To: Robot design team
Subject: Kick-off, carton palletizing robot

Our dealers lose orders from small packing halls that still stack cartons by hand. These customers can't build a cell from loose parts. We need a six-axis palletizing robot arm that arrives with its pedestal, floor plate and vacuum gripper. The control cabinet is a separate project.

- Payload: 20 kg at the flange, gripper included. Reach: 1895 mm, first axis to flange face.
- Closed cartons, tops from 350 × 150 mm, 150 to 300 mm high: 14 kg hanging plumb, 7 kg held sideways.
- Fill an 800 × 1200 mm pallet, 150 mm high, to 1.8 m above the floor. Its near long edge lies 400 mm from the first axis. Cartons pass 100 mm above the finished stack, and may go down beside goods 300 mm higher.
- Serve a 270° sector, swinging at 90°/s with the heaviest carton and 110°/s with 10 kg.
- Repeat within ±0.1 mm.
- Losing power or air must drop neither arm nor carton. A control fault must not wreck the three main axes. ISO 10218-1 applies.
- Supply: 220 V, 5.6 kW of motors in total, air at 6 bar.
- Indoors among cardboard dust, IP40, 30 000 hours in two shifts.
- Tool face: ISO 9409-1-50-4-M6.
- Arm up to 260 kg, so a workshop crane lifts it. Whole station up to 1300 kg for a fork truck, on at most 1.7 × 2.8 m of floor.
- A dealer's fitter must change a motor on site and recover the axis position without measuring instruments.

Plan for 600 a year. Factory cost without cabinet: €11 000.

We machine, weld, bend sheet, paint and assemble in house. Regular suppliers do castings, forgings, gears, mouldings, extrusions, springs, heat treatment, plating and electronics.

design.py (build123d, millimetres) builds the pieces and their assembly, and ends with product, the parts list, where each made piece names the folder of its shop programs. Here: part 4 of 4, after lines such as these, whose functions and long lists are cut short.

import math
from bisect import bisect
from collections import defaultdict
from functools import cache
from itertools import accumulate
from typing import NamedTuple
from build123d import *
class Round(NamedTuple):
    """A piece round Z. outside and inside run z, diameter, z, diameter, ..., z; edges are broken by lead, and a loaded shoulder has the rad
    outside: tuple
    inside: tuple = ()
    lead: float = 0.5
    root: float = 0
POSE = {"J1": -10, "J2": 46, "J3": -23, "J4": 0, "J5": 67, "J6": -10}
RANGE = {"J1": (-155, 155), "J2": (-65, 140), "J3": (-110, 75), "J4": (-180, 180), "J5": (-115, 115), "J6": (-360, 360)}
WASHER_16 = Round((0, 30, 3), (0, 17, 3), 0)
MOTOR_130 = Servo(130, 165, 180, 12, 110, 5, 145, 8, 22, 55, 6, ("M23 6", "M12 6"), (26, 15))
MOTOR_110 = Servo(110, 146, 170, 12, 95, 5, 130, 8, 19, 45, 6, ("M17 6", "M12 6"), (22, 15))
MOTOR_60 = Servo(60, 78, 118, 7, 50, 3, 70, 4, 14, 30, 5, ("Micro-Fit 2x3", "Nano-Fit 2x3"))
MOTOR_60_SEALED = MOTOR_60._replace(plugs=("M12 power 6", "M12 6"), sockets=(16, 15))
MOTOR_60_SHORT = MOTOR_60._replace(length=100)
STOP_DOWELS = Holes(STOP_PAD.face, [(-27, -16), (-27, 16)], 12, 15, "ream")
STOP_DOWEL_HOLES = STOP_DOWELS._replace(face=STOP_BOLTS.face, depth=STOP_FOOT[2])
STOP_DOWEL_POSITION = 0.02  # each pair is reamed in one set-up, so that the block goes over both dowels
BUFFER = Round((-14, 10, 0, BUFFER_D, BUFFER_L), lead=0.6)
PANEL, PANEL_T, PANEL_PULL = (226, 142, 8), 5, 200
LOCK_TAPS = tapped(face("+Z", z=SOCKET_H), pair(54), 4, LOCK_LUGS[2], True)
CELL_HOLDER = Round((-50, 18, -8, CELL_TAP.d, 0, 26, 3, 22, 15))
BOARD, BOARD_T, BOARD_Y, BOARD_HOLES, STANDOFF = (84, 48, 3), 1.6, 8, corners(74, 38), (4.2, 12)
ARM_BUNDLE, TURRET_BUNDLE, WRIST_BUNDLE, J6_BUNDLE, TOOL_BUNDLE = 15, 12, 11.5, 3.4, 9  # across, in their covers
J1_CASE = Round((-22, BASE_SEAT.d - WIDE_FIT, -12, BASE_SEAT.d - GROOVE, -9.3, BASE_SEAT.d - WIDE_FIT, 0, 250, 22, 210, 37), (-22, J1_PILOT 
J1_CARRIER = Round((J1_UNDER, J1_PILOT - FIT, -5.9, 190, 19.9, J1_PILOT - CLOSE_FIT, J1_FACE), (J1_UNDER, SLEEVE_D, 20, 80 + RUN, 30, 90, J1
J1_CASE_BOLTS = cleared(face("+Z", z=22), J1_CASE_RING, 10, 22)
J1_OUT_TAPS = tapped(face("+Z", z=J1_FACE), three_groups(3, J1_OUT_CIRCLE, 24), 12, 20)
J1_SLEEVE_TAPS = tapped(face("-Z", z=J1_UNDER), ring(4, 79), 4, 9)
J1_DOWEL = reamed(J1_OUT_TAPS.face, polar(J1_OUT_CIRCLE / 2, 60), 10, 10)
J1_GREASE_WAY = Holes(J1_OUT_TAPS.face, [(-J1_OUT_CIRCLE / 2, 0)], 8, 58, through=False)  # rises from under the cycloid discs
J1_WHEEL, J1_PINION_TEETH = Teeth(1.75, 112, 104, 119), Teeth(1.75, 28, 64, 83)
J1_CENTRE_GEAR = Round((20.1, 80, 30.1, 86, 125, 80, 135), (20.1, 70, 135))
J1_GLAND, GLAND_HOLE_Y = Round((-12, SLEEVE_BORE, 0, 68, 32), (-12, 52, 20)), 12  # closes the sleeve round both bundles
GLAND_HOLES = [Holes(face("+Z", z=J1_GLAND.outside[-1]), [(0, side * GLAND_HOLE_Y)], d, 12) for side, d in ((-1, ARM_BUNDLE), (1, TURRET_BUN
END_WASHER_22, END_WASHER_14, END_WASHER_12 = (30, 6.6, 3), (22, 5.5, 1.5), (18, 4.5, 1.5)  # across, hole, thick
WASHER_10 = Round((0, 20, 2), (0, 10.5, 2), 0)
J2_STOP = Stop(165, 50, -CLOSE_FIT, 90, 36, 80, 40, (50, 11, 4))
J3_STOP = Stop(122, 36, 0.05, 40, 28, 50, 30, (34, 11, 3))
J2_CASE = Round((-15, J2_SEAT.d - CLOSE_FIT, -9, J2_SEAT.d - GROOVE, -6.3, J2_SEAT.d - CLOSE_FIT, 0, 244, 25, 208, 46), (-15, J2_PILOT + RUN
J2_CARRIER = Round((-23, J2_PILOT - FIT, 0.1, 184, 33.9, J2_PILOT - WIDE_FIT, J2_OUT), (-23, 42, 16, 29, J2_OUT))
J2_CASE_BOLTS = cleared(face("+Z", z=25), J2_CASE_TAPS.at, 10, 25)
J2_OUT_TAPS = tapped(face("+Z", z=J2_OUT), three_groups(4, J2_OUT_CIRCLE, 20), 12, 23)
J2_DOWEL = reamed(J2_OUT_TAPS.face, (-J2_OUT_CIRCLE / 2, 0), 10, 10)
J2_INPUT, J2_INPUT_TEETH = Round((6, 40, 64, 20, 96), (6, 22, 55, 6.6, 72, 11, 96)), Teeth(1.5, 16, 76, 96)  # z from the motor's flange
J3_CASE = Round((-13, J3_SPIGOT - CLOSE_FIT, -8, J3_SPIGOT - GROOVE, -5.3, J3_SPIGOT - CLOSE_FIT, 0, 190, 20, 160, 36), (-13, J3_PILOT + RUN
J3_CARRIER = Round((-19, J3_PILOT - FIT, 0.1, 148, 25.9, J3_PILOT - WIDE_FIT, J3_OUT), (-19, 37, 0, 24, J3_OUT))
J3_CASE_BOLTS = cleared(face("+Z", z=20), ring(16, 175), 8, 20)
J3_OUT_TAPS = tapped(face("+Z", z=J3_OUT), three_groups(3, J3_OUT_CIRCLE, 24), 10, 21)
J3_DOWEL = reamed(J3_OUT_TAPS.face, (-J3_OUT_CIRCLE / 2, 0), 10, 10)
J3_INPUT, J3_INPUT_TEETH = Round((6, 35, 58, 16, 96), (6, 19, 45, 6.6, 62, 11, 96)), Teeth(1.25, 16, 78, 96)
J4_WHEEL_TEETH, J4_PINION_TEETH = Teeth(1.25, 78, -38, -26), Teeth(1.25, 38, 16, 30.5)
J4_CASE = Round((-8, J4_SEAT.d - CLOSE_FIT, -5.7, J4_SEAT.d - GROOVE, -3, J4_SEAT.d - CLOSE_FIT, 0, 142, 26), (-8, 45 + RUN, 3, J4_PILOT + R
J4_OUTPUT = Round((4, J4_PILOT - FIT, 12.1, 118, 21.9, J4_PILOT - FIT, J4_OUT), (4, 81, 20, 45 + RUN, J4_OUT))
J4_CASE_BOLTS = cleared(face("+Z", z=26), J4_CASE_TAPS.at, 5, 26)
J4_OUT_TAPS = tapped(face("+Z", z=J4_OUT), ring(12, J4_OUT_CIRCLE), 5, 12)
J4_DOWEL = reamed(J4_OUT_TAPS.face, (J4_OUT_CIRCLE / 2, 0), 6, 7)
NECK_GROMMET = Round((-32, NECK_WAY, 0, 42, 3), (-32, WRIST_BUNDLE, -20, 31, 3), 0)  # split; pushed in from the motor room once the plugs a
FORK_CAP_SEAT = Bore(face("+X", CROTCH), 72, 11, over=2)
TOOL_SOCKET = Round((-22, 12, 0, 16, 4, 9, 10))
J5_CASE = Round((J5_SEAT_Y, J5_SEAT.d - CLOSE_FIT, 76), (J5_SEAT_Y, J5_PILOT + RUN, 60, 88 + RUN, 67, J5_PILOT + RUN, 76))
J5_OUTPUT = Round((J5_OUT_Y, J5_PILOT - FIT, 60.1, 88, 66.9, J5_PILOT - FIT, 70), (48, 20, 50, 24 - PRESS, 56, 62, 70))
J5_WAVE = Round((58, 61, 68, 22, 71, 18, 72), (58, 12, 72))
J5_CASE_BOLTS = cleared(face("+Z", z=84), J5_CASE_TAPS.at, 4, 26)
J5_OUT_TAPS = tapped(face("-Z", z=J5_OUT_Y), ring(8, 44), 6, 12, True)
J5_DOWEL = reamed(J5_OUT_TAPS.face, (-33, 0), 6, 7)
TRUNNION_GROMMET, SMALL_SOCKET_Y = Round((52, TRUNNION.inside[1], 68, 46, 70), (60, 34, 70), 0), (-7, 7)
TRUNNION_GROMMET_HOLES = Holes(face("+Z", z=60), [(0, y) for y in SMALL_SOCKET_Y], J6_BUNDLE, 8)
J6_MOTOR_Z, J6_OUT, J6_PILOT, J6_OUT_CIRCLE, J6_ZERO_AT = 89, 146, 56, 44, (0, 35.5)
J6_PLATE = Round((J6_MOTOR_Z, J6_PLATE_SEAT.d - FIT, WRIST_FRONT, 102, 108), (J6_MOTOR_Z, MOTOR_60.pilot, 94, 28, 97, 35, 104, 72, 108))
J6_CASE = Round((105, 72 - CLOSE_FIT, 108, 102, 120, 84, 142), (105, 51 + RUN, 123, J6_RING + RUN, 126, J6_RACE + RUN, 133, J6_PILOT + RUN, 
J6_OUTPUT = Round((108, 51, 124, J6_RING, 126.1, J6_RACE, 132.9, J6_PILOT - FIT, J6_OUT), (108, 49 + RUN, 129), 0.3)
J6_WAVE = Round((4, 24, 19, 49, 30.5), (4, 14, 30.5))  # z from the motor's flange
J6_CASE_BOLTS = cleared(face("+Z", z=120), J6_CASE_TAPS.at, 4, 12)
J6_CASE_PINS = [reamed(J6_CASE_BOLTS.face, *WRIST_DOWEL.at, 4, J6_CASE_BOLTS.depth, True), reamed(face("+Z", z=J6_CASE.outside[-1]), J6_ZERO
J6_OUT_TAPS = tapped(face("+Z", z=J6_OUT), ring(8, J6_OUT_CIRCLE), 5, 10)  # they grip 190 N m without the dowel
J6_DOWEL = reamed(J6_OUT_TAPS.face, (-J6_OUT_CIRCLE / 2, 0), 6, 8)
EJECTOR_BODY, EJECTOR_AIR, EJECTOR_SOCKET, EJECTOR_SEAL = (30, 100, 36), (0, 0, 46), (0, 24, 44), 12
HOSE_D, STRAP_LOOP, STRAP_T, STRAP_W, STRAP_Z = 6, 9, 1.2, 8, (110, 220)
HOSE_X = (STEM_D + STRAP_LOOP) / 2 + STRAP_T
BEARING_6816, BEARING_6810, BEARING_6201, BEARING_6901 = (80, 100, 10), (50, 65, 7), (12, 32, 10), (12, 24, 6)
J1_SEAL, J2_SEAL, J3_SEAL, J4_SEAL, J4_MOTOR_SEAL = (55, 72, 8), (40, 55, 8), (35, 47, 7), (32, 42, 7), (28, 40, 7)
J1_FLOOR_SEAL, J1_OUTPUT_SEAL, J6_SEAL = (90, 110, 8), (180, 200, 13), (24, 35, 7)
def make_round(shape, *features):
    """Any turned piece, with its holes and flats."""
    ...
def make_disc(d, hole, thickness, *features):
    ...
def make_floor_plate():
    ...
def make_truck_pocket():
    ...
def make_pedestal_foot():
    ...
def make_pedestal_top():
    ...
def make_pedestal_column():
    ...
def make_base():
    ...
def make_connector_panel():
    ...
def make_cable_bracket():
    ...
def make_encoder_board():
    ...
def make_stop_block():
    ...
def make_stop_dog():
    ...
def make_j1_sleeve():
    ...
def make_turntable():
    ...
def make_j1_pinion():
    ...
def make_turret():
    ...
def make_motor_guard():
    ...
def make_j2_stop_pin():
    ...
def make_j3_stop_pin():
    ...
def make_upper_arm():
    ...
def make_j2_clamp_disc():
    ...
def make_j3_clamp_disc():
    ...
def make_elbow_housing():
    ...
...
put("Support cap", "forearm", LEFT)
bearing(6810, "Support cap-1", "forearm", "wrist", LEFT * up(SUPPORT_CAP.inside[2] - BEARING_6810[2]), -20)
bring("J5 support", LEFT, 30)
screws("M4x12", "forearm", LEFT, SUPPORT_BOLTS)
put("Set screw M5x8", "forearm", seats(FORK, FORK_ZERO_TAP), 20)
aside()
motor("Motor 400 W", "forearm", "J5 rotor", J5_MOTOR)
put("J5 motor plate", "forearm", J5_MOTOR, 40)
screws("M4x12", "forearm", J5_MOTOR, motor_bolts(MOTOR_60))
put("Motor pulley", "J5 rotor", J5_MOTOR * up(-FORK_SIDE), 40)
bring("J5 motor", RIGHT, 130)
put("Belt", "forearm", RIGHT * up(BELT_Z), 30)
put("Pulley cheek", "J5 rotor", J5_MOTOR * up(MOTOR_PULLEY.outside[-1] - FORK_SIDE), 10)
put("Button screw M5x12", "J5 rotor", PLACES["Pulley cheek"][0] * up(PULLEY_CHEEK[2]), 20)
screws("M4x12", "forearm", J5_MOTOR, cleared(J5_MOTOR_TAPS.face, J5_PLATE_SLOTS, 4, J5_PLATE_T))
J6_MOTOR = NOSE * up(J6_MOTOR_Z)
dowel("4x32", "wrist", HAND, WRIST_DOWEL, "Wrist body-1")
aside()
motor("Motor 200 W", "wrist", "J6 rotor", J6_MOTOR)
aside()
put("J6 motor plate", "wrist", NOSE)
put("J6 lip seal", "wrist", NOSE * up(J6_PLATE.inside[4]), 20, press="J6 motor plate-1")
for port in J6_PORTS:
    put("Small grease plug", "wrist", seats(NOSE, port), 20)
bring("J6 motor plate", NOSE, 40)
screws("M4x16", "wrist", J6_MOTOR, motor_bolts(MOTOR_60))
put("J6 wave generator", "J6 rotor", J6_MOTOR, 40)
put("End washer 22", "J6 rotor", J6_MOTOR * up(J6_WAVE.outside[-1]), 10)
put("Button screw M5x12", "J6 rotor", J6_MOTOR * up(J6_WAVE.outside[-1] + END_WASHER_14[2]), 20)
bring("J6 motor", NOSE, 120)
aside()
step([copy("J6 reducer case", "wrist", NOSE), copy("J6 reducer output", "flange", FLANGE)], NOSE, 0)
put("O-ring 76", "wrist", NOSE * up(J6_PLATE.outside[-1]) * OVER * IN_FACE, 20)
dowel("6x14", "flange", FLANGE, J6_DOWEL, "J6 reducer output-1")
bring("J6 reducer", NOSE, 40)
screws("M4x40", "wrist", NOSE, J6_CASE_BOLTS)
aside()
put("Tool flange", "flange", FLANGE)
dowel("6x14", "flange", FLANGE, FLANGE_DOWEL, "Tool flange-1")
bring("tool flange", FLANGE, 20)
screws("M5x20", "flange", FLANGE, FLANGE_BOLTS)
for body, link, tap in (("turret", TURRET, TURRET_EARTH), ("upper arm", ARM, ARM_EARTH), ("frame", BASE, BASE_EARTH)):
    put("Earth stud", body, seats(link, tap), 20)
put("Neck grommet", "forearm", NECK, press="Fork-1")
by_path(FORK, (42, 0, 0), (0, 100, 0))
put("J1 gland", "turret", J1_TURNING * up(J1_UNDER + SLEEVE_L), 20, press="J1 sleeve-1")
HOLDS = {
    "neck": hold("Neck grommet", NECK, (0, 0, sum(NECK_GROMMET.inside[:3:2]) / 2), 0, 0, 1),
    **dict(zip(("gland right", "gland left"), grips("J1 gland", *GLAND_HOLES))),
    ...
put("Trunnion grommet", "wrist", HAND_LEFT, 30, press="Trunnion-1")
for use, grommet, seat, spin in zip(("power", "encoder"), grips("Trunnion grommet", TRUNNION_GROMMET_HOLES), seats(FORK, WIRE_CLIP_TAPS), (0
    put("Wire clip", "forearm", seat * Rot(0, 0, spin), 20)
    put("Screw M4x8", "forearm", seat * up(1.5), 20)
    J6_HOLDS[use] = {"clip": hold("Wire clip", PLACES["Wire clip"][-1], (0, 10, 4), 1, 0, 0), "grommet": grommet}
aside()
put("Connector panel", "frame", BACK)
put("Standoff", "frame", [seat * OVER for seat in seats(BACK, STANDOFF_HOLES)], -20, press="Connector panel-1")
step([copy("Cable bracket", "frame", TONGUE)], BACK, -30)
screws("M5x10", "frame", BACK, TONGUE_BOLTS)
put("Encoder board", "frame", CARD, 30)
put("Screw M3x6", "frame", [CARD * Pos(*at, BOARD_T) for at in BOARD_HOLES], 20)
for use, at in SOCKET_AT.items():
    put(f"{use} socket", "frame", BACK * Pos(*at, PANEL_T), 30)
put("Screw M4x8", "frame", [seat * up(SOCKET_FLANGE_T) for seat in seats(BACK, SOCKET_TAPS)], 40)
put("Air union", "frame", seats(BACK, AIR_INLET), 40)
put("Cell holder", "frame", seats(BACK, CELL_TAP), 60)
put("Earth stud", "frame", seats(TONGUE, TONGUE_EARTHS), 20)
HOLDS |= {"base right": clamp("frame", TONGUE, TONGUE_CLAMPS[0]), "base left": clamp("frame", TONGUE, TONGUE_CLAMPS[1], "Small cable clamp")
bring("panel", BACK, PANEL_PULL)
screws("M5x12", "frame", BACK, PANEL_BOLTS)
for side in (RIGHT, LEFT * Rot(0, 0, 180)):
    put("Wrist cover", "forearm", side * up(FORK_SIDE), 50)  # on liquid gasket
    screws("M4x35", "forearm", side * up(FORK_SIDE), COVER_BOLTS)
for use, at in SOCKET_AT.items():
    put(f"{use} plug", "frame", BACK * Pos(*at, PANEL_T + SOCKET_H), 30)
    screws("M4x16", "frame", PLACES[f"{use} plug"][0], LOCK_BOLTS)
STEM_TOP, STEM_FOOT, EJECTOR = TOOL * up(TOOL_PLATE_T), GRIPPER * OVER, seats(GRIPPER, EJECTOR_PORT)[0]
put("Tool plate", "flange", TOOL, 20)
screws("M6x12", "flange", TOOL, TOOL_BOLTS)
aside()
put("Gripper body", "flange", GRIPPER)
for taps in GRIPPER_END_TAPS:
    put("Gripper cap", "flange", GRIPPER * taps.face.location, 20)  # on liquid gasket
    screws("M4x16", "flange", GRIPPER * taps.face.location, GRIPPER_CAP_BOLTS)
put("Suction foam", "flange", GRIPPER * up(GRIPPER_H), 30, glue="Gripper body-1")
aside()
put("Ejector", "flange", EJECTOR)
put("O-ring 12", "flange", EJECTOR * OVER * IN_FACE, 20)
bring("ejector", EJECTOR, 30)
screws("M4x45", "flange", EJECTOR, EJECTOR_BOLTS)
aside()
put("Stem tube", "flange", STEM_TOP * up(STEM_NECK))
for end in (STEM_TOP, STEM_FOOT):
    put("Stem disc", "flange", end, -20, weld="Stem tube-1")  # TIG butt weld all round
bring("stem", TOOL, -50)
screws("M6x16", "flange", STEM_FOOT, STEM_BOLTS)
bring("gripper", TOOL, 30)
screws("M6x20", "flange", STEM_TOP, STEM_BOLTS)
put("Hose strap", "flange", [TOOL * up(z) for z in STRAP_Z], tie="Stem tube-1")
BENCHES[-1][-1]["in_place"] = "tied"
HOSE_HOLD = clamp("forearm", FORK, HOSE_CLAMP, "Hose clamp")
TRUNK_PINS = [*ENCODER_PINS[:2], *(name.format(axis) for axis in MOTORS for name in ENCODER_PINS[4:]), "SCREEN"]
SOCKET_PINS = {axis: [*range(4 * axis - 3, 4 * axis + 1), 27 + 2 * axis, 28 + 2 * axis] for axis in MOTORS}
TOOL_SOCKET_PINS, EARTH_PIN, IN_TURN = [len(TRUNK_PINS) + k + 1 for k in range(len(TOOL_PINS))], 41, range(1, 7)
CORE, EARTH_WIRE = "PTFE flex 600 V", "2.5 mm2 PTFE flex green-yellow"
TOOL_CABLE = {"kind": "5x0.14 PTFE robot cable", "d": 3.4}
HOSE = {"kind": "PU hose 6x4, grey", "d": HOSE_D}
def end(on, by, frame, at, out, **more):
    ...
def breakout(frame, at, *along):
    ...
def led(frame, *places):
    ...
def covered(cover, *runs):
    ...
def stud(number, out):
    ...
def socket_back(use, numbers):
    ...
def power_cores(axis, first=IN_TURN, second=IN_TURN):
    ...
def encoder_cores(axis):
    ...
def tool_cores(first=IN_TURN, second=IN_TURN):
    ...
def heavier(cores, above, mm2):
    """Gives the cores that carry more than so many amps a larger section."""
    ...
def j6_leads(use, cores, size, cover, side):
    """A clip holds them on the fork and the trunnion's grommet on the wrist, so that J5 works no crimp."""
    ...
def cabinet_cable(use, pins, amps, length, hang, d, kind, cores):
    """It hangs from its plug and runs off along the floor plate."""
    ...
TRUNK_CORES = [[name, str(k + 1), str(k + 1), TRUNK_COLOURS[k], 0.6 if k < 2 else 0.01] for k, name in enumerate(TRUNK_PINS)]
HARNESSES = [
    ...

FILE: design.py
    j6_leads("encoder", encoder_cores(6), "AWG26", "grey braid", 1),
    {"name": "Base earth", "after": "Earth stud-3",
     "ends": {"base": stud(3, "+X"), "bracket": stud(4, "+X")},
     "runs": [["base", 240, *led(BASE, (-150, -80, 30), (-150, -65, 55)), "bracket"]],
     "wires": [["PE", "bracket.1", "base.1", EARTH_WIRE]]},
    {"name": "Encoder trunk", "after": "Cell holder-1",
     "ends": {"board": {"board": "Encoder board-1", "ref": "J7"}, "socket": socket_back("Encoder", range(1, len(TRUNK_PINS) + 1))},
     "runs": covered("twisted", ["board", 100, "socket"]),
     "wires": [[net, f"board.{a}", f"socket.{b}", f"AWG24 {colour}", amps] for net, a, b, colour, amps in TRUNK_CORES]},
    {"name": "Cell leads", "after": "Cell holder-1",
     "ends": {"board": {"board": "Encoder board-1", "ref": "BT1"},
              "holder": end("Cell holder-1", "solder", PLACES["Cell holder"][0], (0, 0, CELL_HOLDER.outside[0]), "-Z", row="+X", pitch=8)},
     "runs": covered("twisted", ["board", 85, "holder"]),
     "wires": [["CELL", "board.1", "holder.1", "AWG24 red", 0.01], ["0V", "board.2", "holder.2", "AWG24 black", 0.01]]},
    {"name": "Gripper hose", "after": "Hose strap-2",
     "ends": {"fork": end("Air union-1", "fitting", PLACES["Air union"][0], (0, 0, 12), "+Z"), "ejector": end("Ejector-1", "fitting", EJECTOR, EJECTOR_AIR, "+Z"),
              "socket": end("Tool socket-1", "M8 5", PLACES["Tool socket"][0], (0, 0, TOOL_SOCKET.outside[-1]), "+Z", row="+Y", exit="+X", keyed="pins one end, sockets the other"),
              "valves": end("Ejector-1", "M8 5", EJECTOR, EJECTOR_SOCKET, "+Z", row="+X", keyed="pins one end, sockets the other")},
     "holds": {"under the fork": HOSE_HOLD,
               **{f"strap {k}": {"by": f"Hose strap-{k}", **breakout(TOOL, (HOSE_X, 0, z), 0, 0, 1)} for k, z in enumerate(STRAP_Z, 1)}},
     "runs": [["fork", 110, "under the fork"], ["socket", 58, "under the fork"], ["strap 2", 125, "ejector"], ["strap 2", 108, "valves"],
              *covered("ties", ["under the fork", 780, *led(FORK, (-120, 170, -230)), "strap 1", STRAP_Z[1] - STRAP_Z[0] + 1, "strap 2"])],
     "cables": [HOSE | {"from": "fork", "to": "ejector"}, TOOL_CABLE | {"from": "socket", "to": "valves", "cores": tool_cores()}]},
    cabinet_cable("Power", EARTH_PIN, 16, 2400, [[-335, -50, 900], [-320, 150, 400], [-300, 800, 45]], 25, "37x1.5 screened cable",
                  [*heavier([core for axis, pins in SOCKET_PINS.items() for core in power_cores(axis, pins, pins)], 8, 2.5), ["PE", str(EARTH_PIN), str(EARTH_PIN), "green-yellow 2.5 mm2", 0]]),
    cabinet_cable("Encoder", 42, 10, 2620, [[-375, 40, 900], [-378, 60, 200], [-375, 450, 35]], 13,
                  "20x0.34 screened twisted-pair cable, red", heavier(TRUNK_CORES, 0.5, 0.75) + tool_cores(TOOL_SOCKET_PINS, TOOL_SOCKET_PINS))]


def copies(piece, shape):
    return [place * shape for place in PLACES[piece]]


def threads(*tapped_holes):
    return [{"male": False, "d": holes.d, "pitch": holes.pitch, "from": point(seat, 0, 0, 0), "to": point(seat, 0, 0, -holes.depth)}
            for holes in tapped_holes for seat in seats(Location(), holes)]


def male(d, pitch, length):
    return [{"male": True, "d": d, "pitch": pitch, "from": [0, 0, 0], "to": [0, 0, -length]}]


def hinge(name, on, moves, frame, *axis):
    travel = {"range": [end - POSE[name] for end in RANGE[name]]} if name in RANGE else {}
    return {"name": name, "type": "hinge", "on": on, "moves": moves, "at": point(frame, 0, 0, 0), "axis": way(frame, *(axis or (0, 0, 1)))} | travel


RED, BLACK = "#c4123a paint", "#1b2127 paint"
SERVO_1800 = "AC servo motor 220 V 1.8 kW, 11.5 N m, to 3000 rpm, 130 frame, with 24 V brake and absolute encoder"
SERVO_1000 = "AC servo motor 220 V 1 kW, 4.8 N m, to 3000 rpm, 110 frame, with 24 V brake and absolute encoder"
SERVO_400 = "AC servo motor 220 V 400 W, 1.27 N m, to 5000 rpm, 60 frame, with 24 V brake and absolute encoder"
SERVO_400_SEALED = SERVO_400 + ", IP65 with M12 sockets"
SERVO_200 = "AC servo motor 220 V 200 W, 0.64 N m, to 5000 rpm, 60 frame, with 24 V brake and absolute encoder"
# The reducers come with their screw rings and input bores made to the robot maker's order
REDUCER_1 = "hollow cycloidal reducer RV-100C, 36.75:1, with main bearings and centre gear"
REDUCER_2 = "cycloidal reducer RV-110E, 111:1, with main bearings, output seal and input gear"
REDUCER_3 = "cycloidal reducer RV-40E, 121:1, with main bearings, output seal and input gear"
REDUCER_4 = "hollow strain wave reducer size 32, 50:1, with crossed roller bearing"
REDUCER_5 = "strain wave reducer size 25, 100:1, with crossed roller bearing"
REDUCER_6 = "strain wave reducer size 20, 50:1, with heavy sealed crossed roller bearing: 70 mm pitch circle, 187 N m of tilt"
POWER_CONNECTOR = "heavy-duty connector set 16 B with screw locking, 500 V: 40 crimp pins of 16 A and earth"
ENCODER_CONNECTOR = "heavy-duty connector set 10 B with screw locking, 42 crimp pins"
EJECTOR_UNIT = "compact vacuum ejector 6 bar, 100 l/min, to -85 kPa, with normally open supply valve, blow-off valve, non-return valve, filter and vacuum switch, flange mounted by two M4"

if __name__ == "__main__":
    assembly = Compound(children=[
        *copies("Floor plate", make_floor_plate()),  # Floor plate
        *copies("Truck pocket", make_truck_pocket()),  # Truck pocket
        *copies("Pedestal foot", make_pedestal_foot()),  # Pedestal foot
        *copies("Pedestal column", make_pedestal_column()),  # Pedestal column
        *copies("Pedestal top", make_pedestal_top()),  # Pedestal top
        *copies("Base", make_base()),  # Base
        *copies("Connector panel", make_connector_panel()),  # Connector panel
        *copies("Cable bracket", make_cable_bracket()),  # Cable bracket
        *copies("Encoder board", make_encoder_board()),  # Encoder board
        *copies("Stop block", make_stop_block()),  # Stop block
        *copies("Stop dog", make_stop_dog()),  # Stop dog
        *copies("J1 sleeve", make_j1_sleeve()),  # J1 sleeve
        *copies("Turntable", make_turntable()),  # Turntable
        *copies("J1 pinion", make_j1_pinion()),  # J1 pinion
        *copies("Turret", make_turret()),  # Turret
        *copies("Motor guard", make_motor_guard()),  # Motor guard
        *copies("J2 stop pin", make_j2_stop_pin()),  # J2 stop pin
        *copies("J3 stop pin", make_j3_stop_pin()),  # J3 stop pin
        *copies("Upper arm", make_upper_arm()),  # Upper arm
        *copies("J2 clamp disc", make_j2_clamp_disc()),  # J2 clamp disc
        *copies("J3 clamp disc", make_j3_clamp_disc()),  # J3 clamp disc
        *copies("Elbow housing", make_elbow_housing()),  # Elbow housing
        *copies("J4 motor plate", make_j4_motor_plate()),  # J4 motor plate
        *copies("J4 pinion", make_j4_pinion()),  # J4 pinion
        *copies("J4 gear", make_j4_gear()),  # J4 gear
        *copies("Forearm adapter", make_forearm_adapter()),  # Forearm adapter
        *copies("Zero block", make_zero_block()),  # Zero block
        *copies("J4 sleeve", make_j4_sleeve()),  # J4 sleeve
        *copies("Forearm tube", make_forearm_tube()),  # Forearm tube
        *copies("Neck bush", make_neck_bush()),  # Neck bush
        *copies("Fork", make_fork()),  # Fork
        *copies("Wrist cover", make_wrist_cover()),  # Wrist cover
        *copies("J5 motor plate", make_j5_motor_plate()),  # J5 motor plate
        *copies("Motor pulley", make_motor_pulley()),  # Motor pulley
        *copies("Reducer pulley", make_reducer_pulley()),  # Reducer pulley
        *copies("Pulley cheek", make_pulley_cheek()),  # Pulley cheek
        *copies("J5 input cover", make_j5_input_cover()),  # J5 input cover
        *copies("J5 shaft", make_j5_shaft()),  # J5 shaft
        *copies("Trunnion", make_trunnion()),  # Trunnion
        *copies("Support cap", make_support_cap()),  # Support cap
        *copies("Wrist body", make_wrist_body()),  # Wrist body
        *copies("J6 motor plate", make_j6_motor_plate()),  # J6 motor plate
        *copies("Tool flange", make_tool_flange()),  # Tool flange
        *copies("Tool plate", make_tool_plate()),  # Tool plate
        *copies("Stem disc", make_stem_disc()),  # Stem disc
        *copies("Stem tube", make_stem_tube()),  # Stem tube
        *copies("Gripper body", make_gripper_body()),  # Gripper body
        *copies("Gripper cap", make_gripper_cap()),  # Gripper cap
        *copies("Suction foam", make_suction_foam()),  # Suction foam
        *copies("Motor 1800 W case", make_motor_case(MOTOR_130)),  # Motor 1800 W case
        *copies("Motor 1800 W rotor", make_motor_rotor(MOTOR_130)),  # Motor 1800 W rotor
        *copies("Motor 1000 W case", make_motor_case(MOTOR_110)),  # Motor 1000 W case
        *copies("Motor 1000 W rotor", make_motor_rotor(MOTOR_110)),  # Motor 1000 W rotor
        *copies("Motor 400 W case", make_motor_case(MOTOR_60)),  # Motor 400 W case
        *copies("Motor 400 W rotor", make_motor_rotor(MOTOR_60)),  # Motor 400 W rotor
        *copies("Motor 400 W IP65 case", make_motor_case(MOTOR_60_SEALED)),  # Motor 400 W IP65 case
        *copies("Motor 400 W IP65 rotor", make_motor_rotor(MOTOR_60_SEALED)),  # Motor 400 W IP65 rotor
        *copies("Motor 200 W case", make_motor_case(MOTOR_60_SHORT)),  # Motor 200 W case
        *copies("Motor 200 W rotor", make_motor_rotor(MOTOR_60_SHORT)),  # Motor 200 W rotor
        *copies("J1 reducer case", make_round(J1_CASE, J1_CASE_BOLTS)),  # J1 reducer case
        *copies("J1 reducer carrier", make_carrier(J1_CARRIER, 164, J1_OUT_TAPS, J1_SLEEVE_TAPS, J1_DOWEL, J1_GREASE_WAY)),  # J1 reducer carrier
        *copies("J1 centre gear", make_input_gear(J1_CENTRE_GEAR, J1_WHEEL, False)),  # J1 centre gear
        *copies("J2 reducer case", make_round(J2_CASE, J2_CASE_BOLTS)),  # J2 reducer case
        *copies("J2 reducer carrier", make_carrier(J2_CARRIER, 100, J2_OUT_TAPS, J2_DOWEL)),  # J2 reducer carrier
        *copies("J2 input gear", make_input_gear(J2_INPUT, J2_INPUT_TEETH)),  # J2 input gear
        *copies("J3 reducer case", make_round(J3_CASE, J3_CASE_BOLTS)),  # J3 reducer case
        *copies("J3 reducer carrier", make_carrier(J3_CARRIER, 76, J3_OUT_TAPS, J3_DOWEL)),  # J3 reducer carrier
        *copies("J3 input gear", make_input_gear(J3_INPUT, J3_INPUT_TEETH)),  # J3 input gear
        *copies("J4 reducer case", make_round(J4_CASE, J4_CASE_BOLTS)),  # J4 reducer case
        *copies("J4 reducer output", make_carrier(J4_OUTPUT, 76, J4_OUT_TAPS, J4_DOWEL)),  # J4 reducer output
        *copies("J4 wave generator", make_j4_wave_generator()),  # J4 wave generator
        *copies("J5 reducer case", make_round(J5_CASE, J5_CASE_BOLTS)),  # J5 reducer case
        *copies("J5 reducer output", make_round(J5_OUTPUT, J5_OUT_TAPS, J5_DOWEL)),  # J5 reducer output
        *copies("J5 wave generator", make_input_gear(J5_WAVE)),  # J5 wave generator
        *copies("J6 reducer case", make_carrier(J6_CASE, 76, J6_CASE_BOLTS, *J6_CASE_PINS, under=J6_PLATE.outside[-1])),  # J6 reducer case
        *copies("J6 reducer output", make_round(J6_OUTPUT, J6_OUT_TAPS, J6_DOWEL)),  # J6 reducer output
        *copies("J6 wave generator", make_input_gear(J6_WAVE)),  # J6 wave generator
        *copies("Belt", make_belt()),  # Belt
        *copies("Bearing 6816 outer ring", make_bearing_ring(BEARING_6816, True)),  # Bearing 6816 outer ring
        *copies("Bearing 6816 inner ring", make_bearing_ring(BEARING_6816, False)),  # Bearing 6816 inner ring
        *copies("Bearing 6810 outer ring", make_bearing_ring(BEARING_6810, True)),  # Bearing 6810 outer ring
        *copies("Bearing 6810 inner ring", make_bearing_ring(BEARING_6810, False)),  # Bearing 6810 inner ring
        *copies("Bearing 6201 outer ring", make_bearing_ring(BEARING_6201, True)),  # Bearing 6201 outer ring
        *copies("Bearing 6201 inner ring", make_bearing_ring(BEARING_6201, False)),  # Bearing 6201 inner ring
        *copies("Bearing 6901 outer ring", make_bearing_ring(BEARING_6901, True)),  # Bearing 6901 outer ring
        *copies("Bearing 6901 inner ring", make_bearing_ring(BEARING_6901, False)),  # Bearing 6901 inner ring
        *copies("J1 lip seal", make_lip_seal(J1_SEAL)),  # J1 lip seal
        *copies("J2 lip seal", make_lip_seal(J2_SEAL)),  # J2 lip seal
        *copies("J3 lip seal", make_lip_seal(J3_SEAL)),  # J3 lip seal
        *copies("J4 lip seal", make_lip_seal(J4_SEAL)),  # J4 lip seal
        *copies("J4 motor seal", make_lip_seal(J4_MOTOR_SEAL)),  # J4 motor seal

        *copies("J1 floor seal", make_lip_seal(J1_FLOOR_SEAL)),  # J1 floor seal
        *copies("J1 output seal", make_lip_seal(J1_OUTPUT_SEAL)),  # J1 output seal
        *copies("J6 lip seal", make_lip_seal(J6_SEAL)),  # J6 lip seal
        *copies("Sealing cap", make_round(Round((0, FORK_CAP_SEAT.d, 8), (2, FORK_CAP_SEAT.d - 5, 8)))),  # Sealing cap
        *copies("O-ring 196", make_o_ring(196)),  # O-ring 196
        *copies("O-ring 179", make_o_ring(179)),  # O-ring 179
        *copies("O-ring 164", make_o_ring(164)),  # O-ring 164
        *copies("O-ring 157", make_o_ring(157)),  # O-ring 157
        *copies("O-ring 117", make_o_ring(117)),  # O-ring 117
        *copies("O-ring 100", make_o_ring(100)),  # O-ring 100
        *copies("O-ring 76", make_o_ring(76)),  # O-ring 76
        *copies("O-ring 63", make_o_ring(63)),  # O-ring 63
        *copies("O-ring 12", make_o_ring(EJECTOR_SEAL)),  # O-ring 12
        *copies("Grease plug", make_grease_plug(10, 8)),  # Grease plug
        *copies("Small grease plug", make_grease_plug(5, 6)),  # Small grease plug
        *copies("Buffer", make_round(BUFFER)),  # Buffer
        *copies("J2 stop bush", make_stop_bush(J2_STOP)),  # J2 stop bush
        *copies("J3 stop bush", make_stop_bush(J3_STOP)),  # J3 stop bush
        *copies("Cable clamp", make_cable_clamp(ARM_BUNDLE)),  # Cable clamp
        *copies("Small cable clamp", make_cable_clamp(TURRET_BUNDLE)),  # Small cable clamp
        *copies("Hose clamp", make_cable_clamp(TOOL_BUNDLE)),  # Hose clamp
        *copies("J1 gland", make_round(J1_GLAND, *GLAND_HOLES)),  # J1 gland
        *copies("Neck grommet", make_round(NECK_GROMMET)),  # Neck grommet
        *copies("Trunnion grommet", make_round(TRUNNION_GROMMET, TRUNNION_GROMMET_HOLES)),  # Trunnion grommet
        *copies("Wire clip", make_wire_clip()),  # Wire clip
        *copies("Hose strap", make_hose_strap()),  # Hose strap
        *copies("Power socket", make_panel_socket("Power")),  # Power socket
        *copies("Encoder socket", make_panel_socket("Encoder")),  # Encoder socket
        *copies("Power plug", make_plug_hood("Power")),  # Power plug
        *copies("Encoder plug", make_plug_hood("Encoder")),  # Encoder plug
        *copies("Air union", make_air_union()),  # Air union
        *copies("Tool socket", make_round(TOOL_SOCKET)),  # Tool socket
        *copies("Cell holder", make_round(CELL_HOLDER)),  # Cell holder
        *copies("Earth stud", make_round(Round((-PANEL_T, 5, 0, 10, 4, 5, 14)))),  # Earth stud
        *copies("Ejector", make_ejector()),  # Ejector
        *copies("Standoff", make_disc(STANDOFF[0], 3, STANDOFF[1])),  # Standoff
        *copies("End washer 50", make_disc(*J2_STOP.washer)),  # End washer 50
        *copies("End washer 34", make_disc(*J3_STOP.washer)),  # End washer 34
        *copies("End washer 30", make_disc(*END_WASHER_22)),  # End washer 30
        *copies("End washer 22", make_disc(*END_WASHER_14)),  # End washer 22
        *copies("End washer 18", make_disc(*END_WASHER_12)),  # End washer 18
        *copies("Key 4x4x12", make_key()),  # Key 4x4x12
        *copies("Dowel 12x30", make_round(Round((0, 12, 30)))),  # Dowel 12x30
        *copies("Dowel 10x20", make_round(Round((0, 10, 20)))),  # Dowel 10x20
        *copies("Dowel 6x14", make_round(Round((0, 6, 14)))),  # Dowel 6x14
        *copies("Dowel 4x32", make_round(Round((0, 4, 32)))),  # Dowel 4x32
        *copies("Diamond pin 6x14", make_diamond_pin()),  # Diamond pin 6x14
        *copies("Washer M16", make_round(WASHER_16)),  # Washer M16
        *copies("Washer M10", make_round(WASHER_10)),  # Washer M10
        *copies("Set screw M5x8", make_set_screw(5, 8)),  # Set screw M5x8
        *copies("Button screw M5x12", make_button_screw(5, 12)),  # Button screw M5x12
        *copies("Button screw M4x8", make_button_screw(4, 8)),  # Button screw M4x8
        *copies("Screw M3x6", make_screw(3, 6)),  # Screw M3x6
        *copies("Screw M4x8", make_screw(4, 8)),  # Screw M4x8
        *copies("Screw M4x12", make_screw(4, 12)),  # Screw M4x12
        *copies("Screw M4x16", make_screw(4, 16)),  # Screw M4x16
        *copies("Screw M4x20", make_screw(4, 20)),  # Screw M4x20
        *copies("Screw M4x35", make_screw(4, 35)),  # Screw M4x35
        *copies("Screw M4x40", make_screw(4, 40)),  # Screw M4x40
        *copies("Screw M4x45", make_screw(4, 45)),  # Screw M4x45
        *copies("Screw M5x10", make_screw(5, 10)),  # Screw M5x10
        *copies("Screw M5x12", make_screw(5, 12)),  # Screw M5x12
        *copies("Screw M5x20", make_screw(5, 20)),  # Screw M5x20
        *copies("Screw M5x25", make_screw(5, 25)),  # Screw M5x25
        *copies("Screw M5x35", make_screw(5, 35)),  # Screw M5x35
        *copies("Screw M6x12", make_screw(6, 12)),  # Screw M6x12
        *copies("Screw M6x16", make_screw(6, 16)),  # Screw M6x16
        *copies("Screw M6x20", make_screw(6, 20)),  # Screw M6x20
        *copies("Screw M6x30", make_screw(6, 30)),  # Screw M6x30
        *copies("Screw M6x55", make_screw(6, 55)),  # Screw M6x55
        *copies("Screw M8x25", make_screw(8, 25)),  # Screw M8x25
        *copies("Screw M8x35", make_screw(8, 35)),  # Screw M8x35
        *copies("Screw M10x16", make_screw(10, 16)),  # Screw M10x16
        *copies("Screw M10x40", make_screw(10, 40)),  # Screw M10x40
        *copies("Screw M10x45", make_screw(10, 45)),  # Screw M10x45
        *copies("Screw M10x50", make_screw(10, 50)),  # Screw M10x50
        *copies("Screw M12x30", make_screw(12, 30)),  # Screw M12x30
        *copies("Screw M12x40", make_screw(12, 40)),  # Screw M12x40
        *copies("Screw M12x55", make_screw(12, 55)),  # Screw M12x55
        *copies("Screw M12x80", make_screw(12, 80)),  # Screw M12x80
        *copies("Screw M16x45", make_screw(16, 45)),  # Screw M16x45
    ])

    product = {
        "name": "Six-axis palletizing robot arm, 20 kg, on a pedestal",
        "yearly": 600,
        "pieces": {
            "Floor plate": {"folder": "floor_plate", "material": "mild steel S235", "finish": "#77767a paint"},
            "Truck pocket": {"folder": "truck_pocket", "material": "mild steel S235", "finish": BLACK},
            "Pedestal foot": {"folder": "pedestal_foot", "material": "mild steel S235", "finish": BLACK},
            "Pedestal column": {"folder": "pedestal_column", "material": "mild steel S235", "finish": BLACK},
            "Pedestal top": {"folder": "pedestal_top", "material": "mild steel S235", "finish": BLACK},
            "Base": {"folder": "base", "material": "cast iron", "finish": BLACK},
            "Connector panel": {"folder": "connector_panel", "material": "mild steel S235", "finish": BLACK},
            "Cable bracket": {"folder": "cable_bracket", "material": "mild steel S235", "finish": "zinc steel"},
            "Encoder board": {"folder": "encoder_board", "material": "FR4", "finish": "green plastic"},
            "Stop block": {"folder": "stop_block", "material": "steel C45", "finish": "blackened steel"},
            "Stop dog": {"folder": "stop_dog", "material": "steel C45", "finish": "blackened steel"},
            "J1 sleeve": {"folder": "j1_sleeve", "material": "aluminium 6061-T6", "finish": "aluminium"},
            "Turntable": {"folder": "turntable", "material": "cast iron", "finish": BLACK},
            "J1 pinion": {"folder": "j1_pinion", "material": "case-hardening steel 16MnCr5", "finish": "steel"},
            "Turret": {"folder": "turret", "material": "aluminium A356", "finish": RED},
            "Motor guard": {"folder": "motor_guard", "material": "mild steel S235", "finish": RED},
            "J2 stop pin": {"folder": "j2_stop_pin", "material": "alloy steel 42CrMo4", "finish": "blackened steel"},
            "J3 stop pin": {"folder": "j3_stop_pin", "material": "alloy steel 42CrMo4", "finish": "blackened steel"},
            "Upper arm": {"folder": "upper_arm", "material": "aluminium A356", "finish": RED},
            "J2 clamp disc": {"folder": "j2_clamp_disc", "material": "wear steel 450 HB", "finish": "blackened steel"},
            "J3 clamp disc": {"folder": "j3_clamp_disc", "material": "wear steel 450 HB", "finish": "blackened steel"},
            "Elbow housing": {"folder": "elbow_housing", "material": "aluminium A356", "finish": RED},
            "J4 motor plate": {"folder": "j4_motor_plate", "material": "aluminium 6061-T6", "finish": "aluminium"},
            "J4 pinion": {"folder": "j4_pinion", "material": "alloy steel 42CrMo4", "finish": "steel"},
            "J4 gear": {"folder": "j4_gear", "material": "alloy steel 42CrMo4", "finish": "steel"},
            "Forearm adapter": {"folder": "forearm_adapter", "material": "aluminium 6061-T6", "finish": BLACK},
            "Zero block": {"folder": "zero_block", "material": "aluminium 6061-T6", "finish": BLACK},
            "J4 sleeve": {"folder": "j4_sleeve", "material": "steel C45", "finish": "blackened steel"},
            "Forearm tube": {"folder": "forearm_tube", "material": "aluminium A356", "finish": RED},
            "Neck bush": {"folder": "neck_bush", "material": "steel C45", "finish": "blackened steel"},
            "Fork": {"folder": "fork", "material": "aluminium A356", "finish": RED},
            "Wrist cover": {"folder": "wrist_cover", "material": "aluminium A356", "finish": BLACK},
            "J5 motor plate": {"folder": "j5_motor_plate", "material": "mild steel S235", "finish": "zinc steel"},
            "Motor pulley": {"folder": "motor_pulley", "material": "aluminium 6061-T6", "finish": "aluminium"},
            "Reducer pulley": {"folder": "reducer_pulley", "material": "aluminium 6061-T6", "finish": "aluminium"},
            "Pulley cheek": {"folder": "pulley_cheek", "material": "mild steel S235", "finish": "zinc steel"},
            "J5 input cover": {"folder": "j5_input_cover", "material": "aluminium 6061-T6", "finish": "aluminium"},
            "J5 shaft": {"folder": "j5_shaft", "material": "steel C45", "finish": "blackened steel"},
            "Trunnion": {"folder": "trunnion", "material": "steel C45", "finish": "blackened steel"},
            "Support cap": {"folder": "support_cap", "material": "aluminium 6061-T6", "finish": "aluminium"},
            "Wrist body": {"folder": "wrist_body", "material": "aluminium A356", "finish": RED},
            "J6 motor plate": {"folder": "j6_motor_plate", "material": "aluminium 6061-T6", "finish": "aluminium"},
            "Tool flange": {"folder": "tool_flange", "material": "steel C45", "finish": "blackened steel"},
            "Tool plate": {"folder": "tool_plate", "material": "aluminium 6061-T6", "finish": "aluminium"},
            "Stem disc": {"folder": "stem_disc", "material": "aluminium 6061-T6", "finish": "aluminium"},
            "Stem tube": {"folder": "stem_tube", "material": "aluminium 6061-T6", "finish": "aluminium"},
            "Gripper body": {"folder": "gripper_body", "material": "aluminium 6063-T6", "finish": "aluminium"},
            "Gripper cap": {"folder": "gripper_cap", "material": "aluminium 6061-T6", "finish": "#2c3542 paint"},
            "Suction foam": {"folder": "suction_foam", "material": "foam", "finish": "dark grey rubber"},
            "Motor 1800 W case": {"bought": SERVO_1800, "finish": BLACK, "grams": 7300},
            "Motor 1800 W rotor": {"bought": SERVO_1800, "finish": "steel", "grams": 2700, "threads": threads(motor_tap(MOTOR_130))},
            "Motor 1000 W case": {"bought": SERVO_1000, "finish": BLACK, "grams": 4700},
            "Motor 1000 W rotor": {"bought": SERVO_1000, "finish": "steel", "grams": 1500, "threads": threads(motor_tap(MOTOR_110))},
            "Motor 400 W case": {"bought": SERVO_400, "finish": BLACK, "grams": 1200},
            "Motor 400 W rotor": {"bought": SERVO_400, "finish": "steel", "grams": 350, "threads": threads(motor_tap(MOTOR_60))},
            "Motor 400 W IP65 case": {"bought": SERVO_400_SEALED, "finish": BLACK, "grams": 1230},
            "Motor 400 W IP65 rotor": {"bought": SERVO_400_SEALED, "finish": "steel", "grams": 350, "threads": threads(motor_tap(MOTOR_60))},
            "Motor 200 W case": {"bought": SERVO_200, "finish": BLACK, "grams": 930},
            "Motor 200 W rotor": {"bought": SERVO_200, "finish": "steel", "grams": 240, "threads": threads(motor_tap(MOTOR_60_SHORT))},
            "J1 reducer case": {"bought": REDUCER_1, "finish": "blackened steel", "grams": 5900},
            "J1 reducer carrier": {"bought": REDUCER_1, "finish": "steel", "grams": 12400, "threads": threads(J1_OUT_TAPS, J1_SLEEVE_TAPS)},
            "J1 centre gear": {"bought": REDUCER_1, "finish": "steel", "grams": 4200},
            "J2 reducer case": {"bought": REDUCER_2, "finish": "blackened steel", "grams": 6400},
            "J2 reducer carrier": {"bought": REDUCER_2, "finish": "steel", "grams": 11000, "threads": threads(J2_OUT_TAPS)},
            "J2 input gear": {"bought": REDUCER_2, "finish": "steel", "grams": 480},
            "J3 reducer case": {"bought": REDUCER_3, "finish": RED, "grams": 3300},
            "J3 reducer carrier": {"bought": REDUCER_3, "finish": "steel", "grams": 6000, "threads": threads(J3_OUT_TAPS)},
            "J3 input gear": {"bought": REDUCER_3, "finish": "steel", "grams": 340},
            "J4 reducer case": {"bought": REDUCER_4, "finish": "steel", "grams": 1500},
            "J4 reducer output": {"bought": REDUCER_4, "finish": "steel", "grams": 1900, "threads": threads(J4_OUT_TAPS)},
            "J4 wave generator": {"bought": REDUCER_4, "finish": "steel", "grams": 700},
            "J5 reducer case": {"bought": REDUCER_5, "finish": "steel", "grams": 550},
            "J5 reducer output": {"bought": REDUCER_5, "finish": "steel", "grams": 620, "threads": threads(J5_OUT_TAPS)},
            "J5 wave generator": {"bought": REDUCER_5, "finish": "steel", "grams": 160},
            "J6 reducer case": {"bought": REDUCER_6, "finish": "steel", "grams": 650},
            "J6 reducer output": {"bought": REDUCER_6, "finish": "steel", "grams": 380, "threads": threads(J6_OUT_TAPS)},
            "J6 wave generator": {"bought": REDUCER_6, "finish": "steel", "grams": 110},
            "Belt": {"bought": "toothed belt HTD 425-5M-8", "finish": "black rubber", "material": "rubber CR", "grams": 14},
            "Bearing 6816 outer ring": {"bought": "thin ball bearing 6816", "finish": "steel", "grams": 95},
            "Bearing 6816 inner ring": {"bought": "thin ball bearing 6816", "finish": "steel", "grams": 55},
            "Bearing 6810 outer ring": {"bought": "thin ball bearing 6810-2RS, sealed", "finish": "steel", "grams": 33},
            "Bearing 6810 inner ring": {"bought": "thin ball bearing 6810-2RS, sealed", "finish": "steel", "grams": 19},
            "Bearing 6201 outer ring": {"bought": "ball bearing 6201-2RS C3, sealed", "finish": "steel", "grams": 24},
            "Bearing 6201 inner ring": {"bought": "ball bearing 6201-2RS C3, sealed", "finish": "steel", "grams": 13},
            "Bearing 6901 outer ring": {"bought": "thin ball bearing 6901-2RS, sealed", "finish": "steel", "grams": 7},
            "Bearing 6901 inner ring": {"bought": "thin ball bearing 6901-2RS, sealed", "finish": "steel", "grams": 4},
            "J1 lip seal": {"bought": "radial lip seal 55x72x8 FKM", "finish": "black rubber", "material": "rubber FKM"},
            "J2 lip seal": {"bought": "radial lip seal 40x55x8 FKM", "finish": "black rubber", "material": "rubber FKM"},
            "J3 lip seal": {"bought": "radial lip seal 35x47x7 FKM", "finish": "black rubber", "material": "rubber FKM"},
            "J4 lip seal": {"bought": "radial lip seal 32x42x7 FKM", "finish": "black rubber", "material": "rubber FKM"},
            "J4 motor seal": {"bought": "radial lip seal 28x40x7 FKM", "finish": "black rubber", "material": "rubber FKM"},
            "J1 floor seal": {"bought": "radial lip seal 90x110x8 NBR", "finish": "black rubber", "material": "rubber NBR"},
            "J1 output seal": {"bought": "radial lip seal 180x200x13 NBR", "finish": "black rubber", "material": "rubber NBR"},
            "J6 lip seal": {"bought": "radial lip seal 24x35x7 FKM", "finish": "black rubber", "material": "rubber FKM"},
            "Sealing cap": {"bought": "rubber-coated sealing cap 72x8 NBR", "finish": "black rubber", "material": "rubber NBR"},
            "O-ring 196": {"bought": "ORING 196x2"},
            "O-ring 179": {"bought": "ORING 179x2"},
            "O-ring 164": {"bought": "ORING 164x2"},
            "O-ring 157": {"bought": "ORING 157x2"},
            "O-ring 117": {"bought": "ORING 117x2"},
            "O-ring 100": {"bought": "ORING 100x2"},
            "O-ring 76": {"bought": "ORING 76x2"},
            "O-ring 63": {"bought": "ORING 63x2"},
            "O-ring 12": {"bought": "ORING 12x2"},
            "Grease plug": {"bought": "screw plug DIN 908 M10x1 with seal", "finish": "zinc steel", "grams": 7, "threads": male(10, 1, 8)},
            "Small grease plug": {"bought": "screw plug M5 with seal", "finish": "zinc steel", "grams": 2, "threads": male(5, 0.8, 6)},
            "Buffer": {"bought": "polyurethane buffer 50x30, 92 Shore A, on a steel stud M10", "finish": "black plastic", "grams": 115, "threads": male(10, 1.5, 14)},
            "J2 stop bush": {"bought": "polyurethane bush 36x80x40, 90 Shore A", "finish": "black plastic", "grams": 195},
            "J3 stop bush": {"bought": "polyurethane bush 28x50x30, 92 Shore A", "finish": "black plastic", "grams": 50},
            "Cable clamp": {"bought": f"split block clamp with rubber liner, bore {ARM_BUNDLE}", "finish": "black plastic", "material": "PA6", "grams": 25},
            "Small cable clamp": {"bought": f"split block clamp with rubber liner, bore {TURRET_BUNDLE}", "finish": "black plastic", "material": "PA6", "grams": 25},
            "Hose clamp": {"bought": f"split block clamp with rubber liner, bore {TOOL_BUNDLE}", "finish": "black plastic", "material": "PA6", "grams": 25},
            "J1 gland": {"bought": "split push-in cable grommet for two bundles in 58", "finish": "black rubber", "material": "rubber NBR"},
            "Neck grommet": {"bought": f"split cable grommet {WRIST_BUNDLE} in 36", "finish": "black rubber", "material": "rubber NBR"},
            "Trunnion grommet": {"bought": "split cable grommet for two leads in 40", "finish": "black rubber", "material": "rubber NBR"},
            "Wire clip": {"bought": "P-clip 4", "finish": "black plastic", "material": "PA6", "grams": 1},
            "Hose strap": {"bought": "double-loop cable tie 8 mm", "finish": "light grey plastic", "material": "PA6", "grams": 2},
            "Power socket": {"bought": POWER_CONNECTOR, "finish": "#3a3d42 paint", "grams": 240, "threads": threads(LOCK_TAPS)},
            "Encoder socket": {"bought": ENCODER_CONNECTOR, "finish": "#3a3d42 paint", "grams": 170, "threads": threads(LOCK_TAPS)},
            "Power plug": {"bought": POWER_CONNECTOR, "finish": "#3a3d42 paint", "grams": 330},
            "Encoder plug": {"bought": ENCODER_CONNECTOR, "finish": "#3a3d42 paint", "grams": 240},
            "Air union": {"bought": "push-in bulkhead union 6 mm, M12x1", "finish": "chrome", "grams": 22, "threads": male(12, 1, 24)},
            "Tool socket": {"bought": "bulkhead socket M8, 5 pins, M12x1, with a header behind", "finish": "chrome", "grams": 18, "threads": male(12, 1, 22)},
            "Cell holder": {"bought": "panel cell holder M20 with screw cap, and its 3.6 V lithium cell ER14505", "finish": "black plastic", "grams": 35, "threads": male(20, 1.5, 8)},
            "Earth stud": {"bought": "earth stud M5 with its nut", "finish": "brass", "grams": 6, "threads": male(5, 0.8, PANEL_T)},
            "Ejector": {"bought": EJECTOR_UNIT, "finish": "aluminium", "grams": 240},
            "Standoff": {"bought": "STANDOFF M3x12"},
            "End washer 50": {"bought": "wide washer 11x50x4", "finish": "blackened steel", "material": "mild steel S235"},
            "End washer 34": {"bought": "wide washer 11x34x3", "finish": "blackened steel", "material": "mild steel S235"},
            "End washer 30": {"bought": "wide washer 6.6x30x3", "finish": "zinc steel", "material": "mild steel S235"},
            "End washer 22": {"bought": "wide washer 5.5x22x1.5", "finish": "zinc steel", "material": "mild steel S235"},
            "End washer 18": {"bought": "wide washer 4.5x18x1.5", "finish": "zinc steel", "material": "mild steel S235"},
            "Key 4x4x12": {"bought": "parallel key DIN 6885 A 4x4x12", "finish": "steel", "grams": 1},
            "Dowel 12x30": {"bought": "ISO2338 12x30"},
            "Dowel 10x20": {"bought": "ISO2338 10x20"},
            "Dowel 6x14": {"bought": "ISO2338 6x14"},
            "Dowel 4x32": {"bought": "ISO2338 4x32"},
            "Diamond pin 6x14": {"bought": "hardened diamond locating pin 6 g6, press-fit shank 6 p6 x 8", "finish": "steel", "grams": 3},
            "Washer M16": {"bought": "ISO7089 M16"},
            "Washer M10": {"bought": "ISO7089 M10"},
            "Set screw M5x8": {"bought": "ISO4026 M5x8"},
            "Button screw M5x12": {"bought": "ISO7380 M5x12"},
            "Button screw M4x8": {"bought": "ISO7380 M4x8"},
            "Screw M3x6": {"bought": "ISO4762 M3x6"},
            "Screw M4x8": {"bought": "ISO4762 M4x8"},
            "Screw M4x12": {"bought": "ISO4762 M4x12"},
            "Screw M4x16": {"bought": "ISO4762 M4x16"},
            "Screw M4x20": {"bought": "ISO4762 M4x20"},
            "Screw M4x35": {"bought": "ISO4762 M4x35", "finish": "zinc steel"},
            "Screw M4x40": {"bought": "ISO4762 M4x40"},
            "Screw M4x45": {"bought": "ISO4762 M4x45"},
            "Screw M5x10": {"bought": "ISO4762 M5x10"},
            "Screw M5x12": {"bought": "ISO4762 M5x12"},
            "Screw M5x20": {"bought": "ISO4762 M5x20"},
            "Screw M5x25": {"bought": "ISO4762 M5x25"},
            "Screw M5x35": {"bought": "ISO4762 M5x35"},
            "Screw M6x12": {"bought": "ISO4762 M6x12"},
            "Screw M6x16": {"bought": "ISO4762 M6x16"},
            "Screw M6x20": {"bought": "ISO4762 M6x20"},
            "Screw M6x30": {"bought": "ISO4762 M6x30"},
            "Screw M6x55": {"bought": "ISO4762 M6x55"},
            "Screw M8x25": {"bought": "ISO4762 M8x25"},
            "Screw M8x35": {"bought": "ISO4762 M8x35"},
            "Screw M10x16": {"bought": "ISO4762 M10x16"},
            "Screw M10x40": {"bought": "ISO4762 M10x40", "finish": "zinc steel"},
            "Screw M10x45": {"bought": "ISO4762 M10x45"},
            "Screw M10x50": {"bought": "ISO4762 M10x50", "finish": "zinc steel"},
            "Screw M12x30": {"bought": "ISO4762 M12x30", "finish": "zinc steel"},
            "Screw M12x40": {"bought": "ISO4762 M12x40"},
            "Screw M12x55": {"bought": "ISO4762 M12x55"},
            "Screw M12x80": {"bought": "ISO4762 M12x80", "finish": "zinc steel"},
            "Screw M16x45": {"bought": "ISO4762 M16x45", "finish": "zinc steel"},
        },
        "bodies": dict(BODIES),
        "joins": JOINS,
        "tolerances": {
            piece: {"features": [{"at": point(seat, 0, 0, -holes.depth / 2), "size": "H7", "position": STOP_DOWEL_POSITION} for seat in seats(Pos(), holes)]}
            for piece, holes in (("Base", STOP_DOWELS), ("Stop block", STOP_DOWEL_HOLES))
        },

        "joints": [
            hinge("J1", "frame", "turret", J1_FIXED),
            hinge("J2", "turret", "upper arm", SHOULDER, 0, 1, 0),
            hinge("J3", "upper arm", "elbow", J3_FIXED, 0, 0, -1),
            hinge("J4", "elbow", "forearm", J4_FIXED),
            hinge("J5", "forearm", "wrist", FORK, 0, 1, 0),
            hinge("J6", "wrist", "flange", NOSE * up(J6_OUT)),
            hinge("J1 gear", "turret", "J1 gear", CENTRE_BEARING),
            hinge("J1 rotor", "turret", "J1 rotor", J1_MOTOR, 0, 0, -1),
            hinge("J2 rotor", "turret", "J2 rotor", J2_MOTOR, 0, 0, -1),
            hinge("J3 rotor", "elbow", "J3 rotor", J3_MOTOR),
            hinge("J4 input", "elbow", "J4 input", J4_FIXED),
            hinge("J4 rotor", "elbow", "J4 rotor", J4_MOTOR),
            hinge("J5 input", "forearm", "J5 input", RIGHT * up(J5_CASE.outside[-1])),
            hinge("J5 rotor", "forearm", "J5 rotor", J5_MOTOR),
            hinge("J6 rotor", "wrist", "J6 rotor", J6_MOTOR),
        ],
        "couples": [
            {"follows": "J1 gear", "drive": "J1", "ratio": 35.75, "between": ["J1 centre gear-1", "J1 reducer carrier-1"], "unit": True},  # counted from the carrier
            {"follows": "J1 rotor", "drive": "J1 gear", "ratio": -J1_WHEEL.count / J1_PINION_TEETH.count, "between": ["J1 pinion-1", "J1 centre gear-1"]},
            {"follows": "J2 rotor", "drive": "J2", "ratio": 111, "between": ["J2 input gear-1", "J2 reducer carrier-1"], "unit": True},
            {"follows": "J3 rotor", "drive": "J3", "ratio": 121, "between": ["J3 input gear-1", "J3 reducer carrier-1"], "unit": True},
            {"follows": "J4 input", "drive": "J4", "ratio": -50, "between": ["J4 wave generator-1", "J4 reducer output-1"], "unit": True},
            {"follows": "J4 rotor", "drive": "J4 input", "ratio": -J4_WHEEL_TEETH.count / J4_PINION_TEETH.count, "between": ["J4 pinion-1", "J4 gear-1"]},
            {"follows": "J5 input", "drive": "J5", "ratio": 100, "between": ["J5 wave generator-1", "J5 reducer output-1"], "unit": True},
            {"follows": "J5 rotor", "drive": "J5 input", "between": ["Motor pulley-1", "Reducer pulley-1"], "belt": "Belt-1"},
            {"follows": "J6 rotor", "drive": "J6", "ratio": -50, "between": ["J6 wave generator-1", "J6 reducer output-1"], "unit": True},
        ],
        # Motor torque x ratio x 0.8 (0.75 through a strain wave), or the reducer's rating if that is less
        "drives": [
            {"joint": "J1", "by": ["Motor 1800 W case-1", "Motor 1800 W rotor-1"], "rated": 980, "peak": 2450, "speed": 122, "brake": True},
            {"joint": "J2", "by": ["Motor 1800 W case-2", "Motor 1800 W rotor-2"], "rated": 1020, "peak": 2690, "speed": 162, "brake": True},
            {"joint": "J3", "by": ["Motor 1000 W case-1", "Motor 1000 W rotor-1"], "rated": 410, "peak": 1025, "speed": 136, "brake": True},
            {"joint": "J4", "by": ["Motor 400 W IP65 case-1", "Motor 400 W IP65 rotor-1"], "rated": 97, "peak": 281, "speed": 273, "brake": True},
            {"joint": "J5", "by": ["Motor 400 W case-1", "Motor 400 W rotor-1"], "rated": 87, "peak": 204, "speed": 300, "brake": True},
            {"joint": "J6", "by": ["Motor 200 W case-1", "Motor 200 W rotor-1"], "rated": 24, "peak": 72, "speed": 375, "brake": True},
        ],
        # The 20 kg include the gripper, and may put 87 N m on J5. On this gripper, a carton centred 150 beyond the foam may weigh
        # 16 kg hanging plumb with J1 up to 100 degrees a second, 11 kg hanging plumb at full speed, and 8 kg held level.
        # With a carton on, the controller keeps every ramp, the stop's too, to 1 g there: half of what the pad holds.
        "tools": [{"on": "Tool flange-1", "at": point(TOOL, 0, 0, 0), "payload_kg": 20}],
        "harnesses": HARNESSES,
        "order": BENCHES[0],
        "show": [
            {"move": {"J2": -18, "J3": 6, "J5": 12}, "seconds": 0.8},
            {"move": {"J1": 160, "J2": -30, "J3": 36, "J4": 20, "J5": -6, "J6": 90}, "seconds": 1.6},
            {"move": {"J2": 12, "J3": 26, "J4": 0, "J5": -38}, "seconds": 0.9},
            {"move": {"J2": -30, "J3": 36, "J5": -6}, "seconds": 0.9},
            {"move": {"J1": 0, "J2": -18, "J3": 6, "J5": 12, "J6": 0}, "seconds": 1.6},
            {"move": {"J2": 0, "J3": 0, "J5": 0}, "seconds": 0.8},
        ],
        "spec": {"grams": 1211000, "volts": 220, "watts": 5600, "ip": 40, "mates": [["Tool flange-1", "PCD 50"]]},
    }
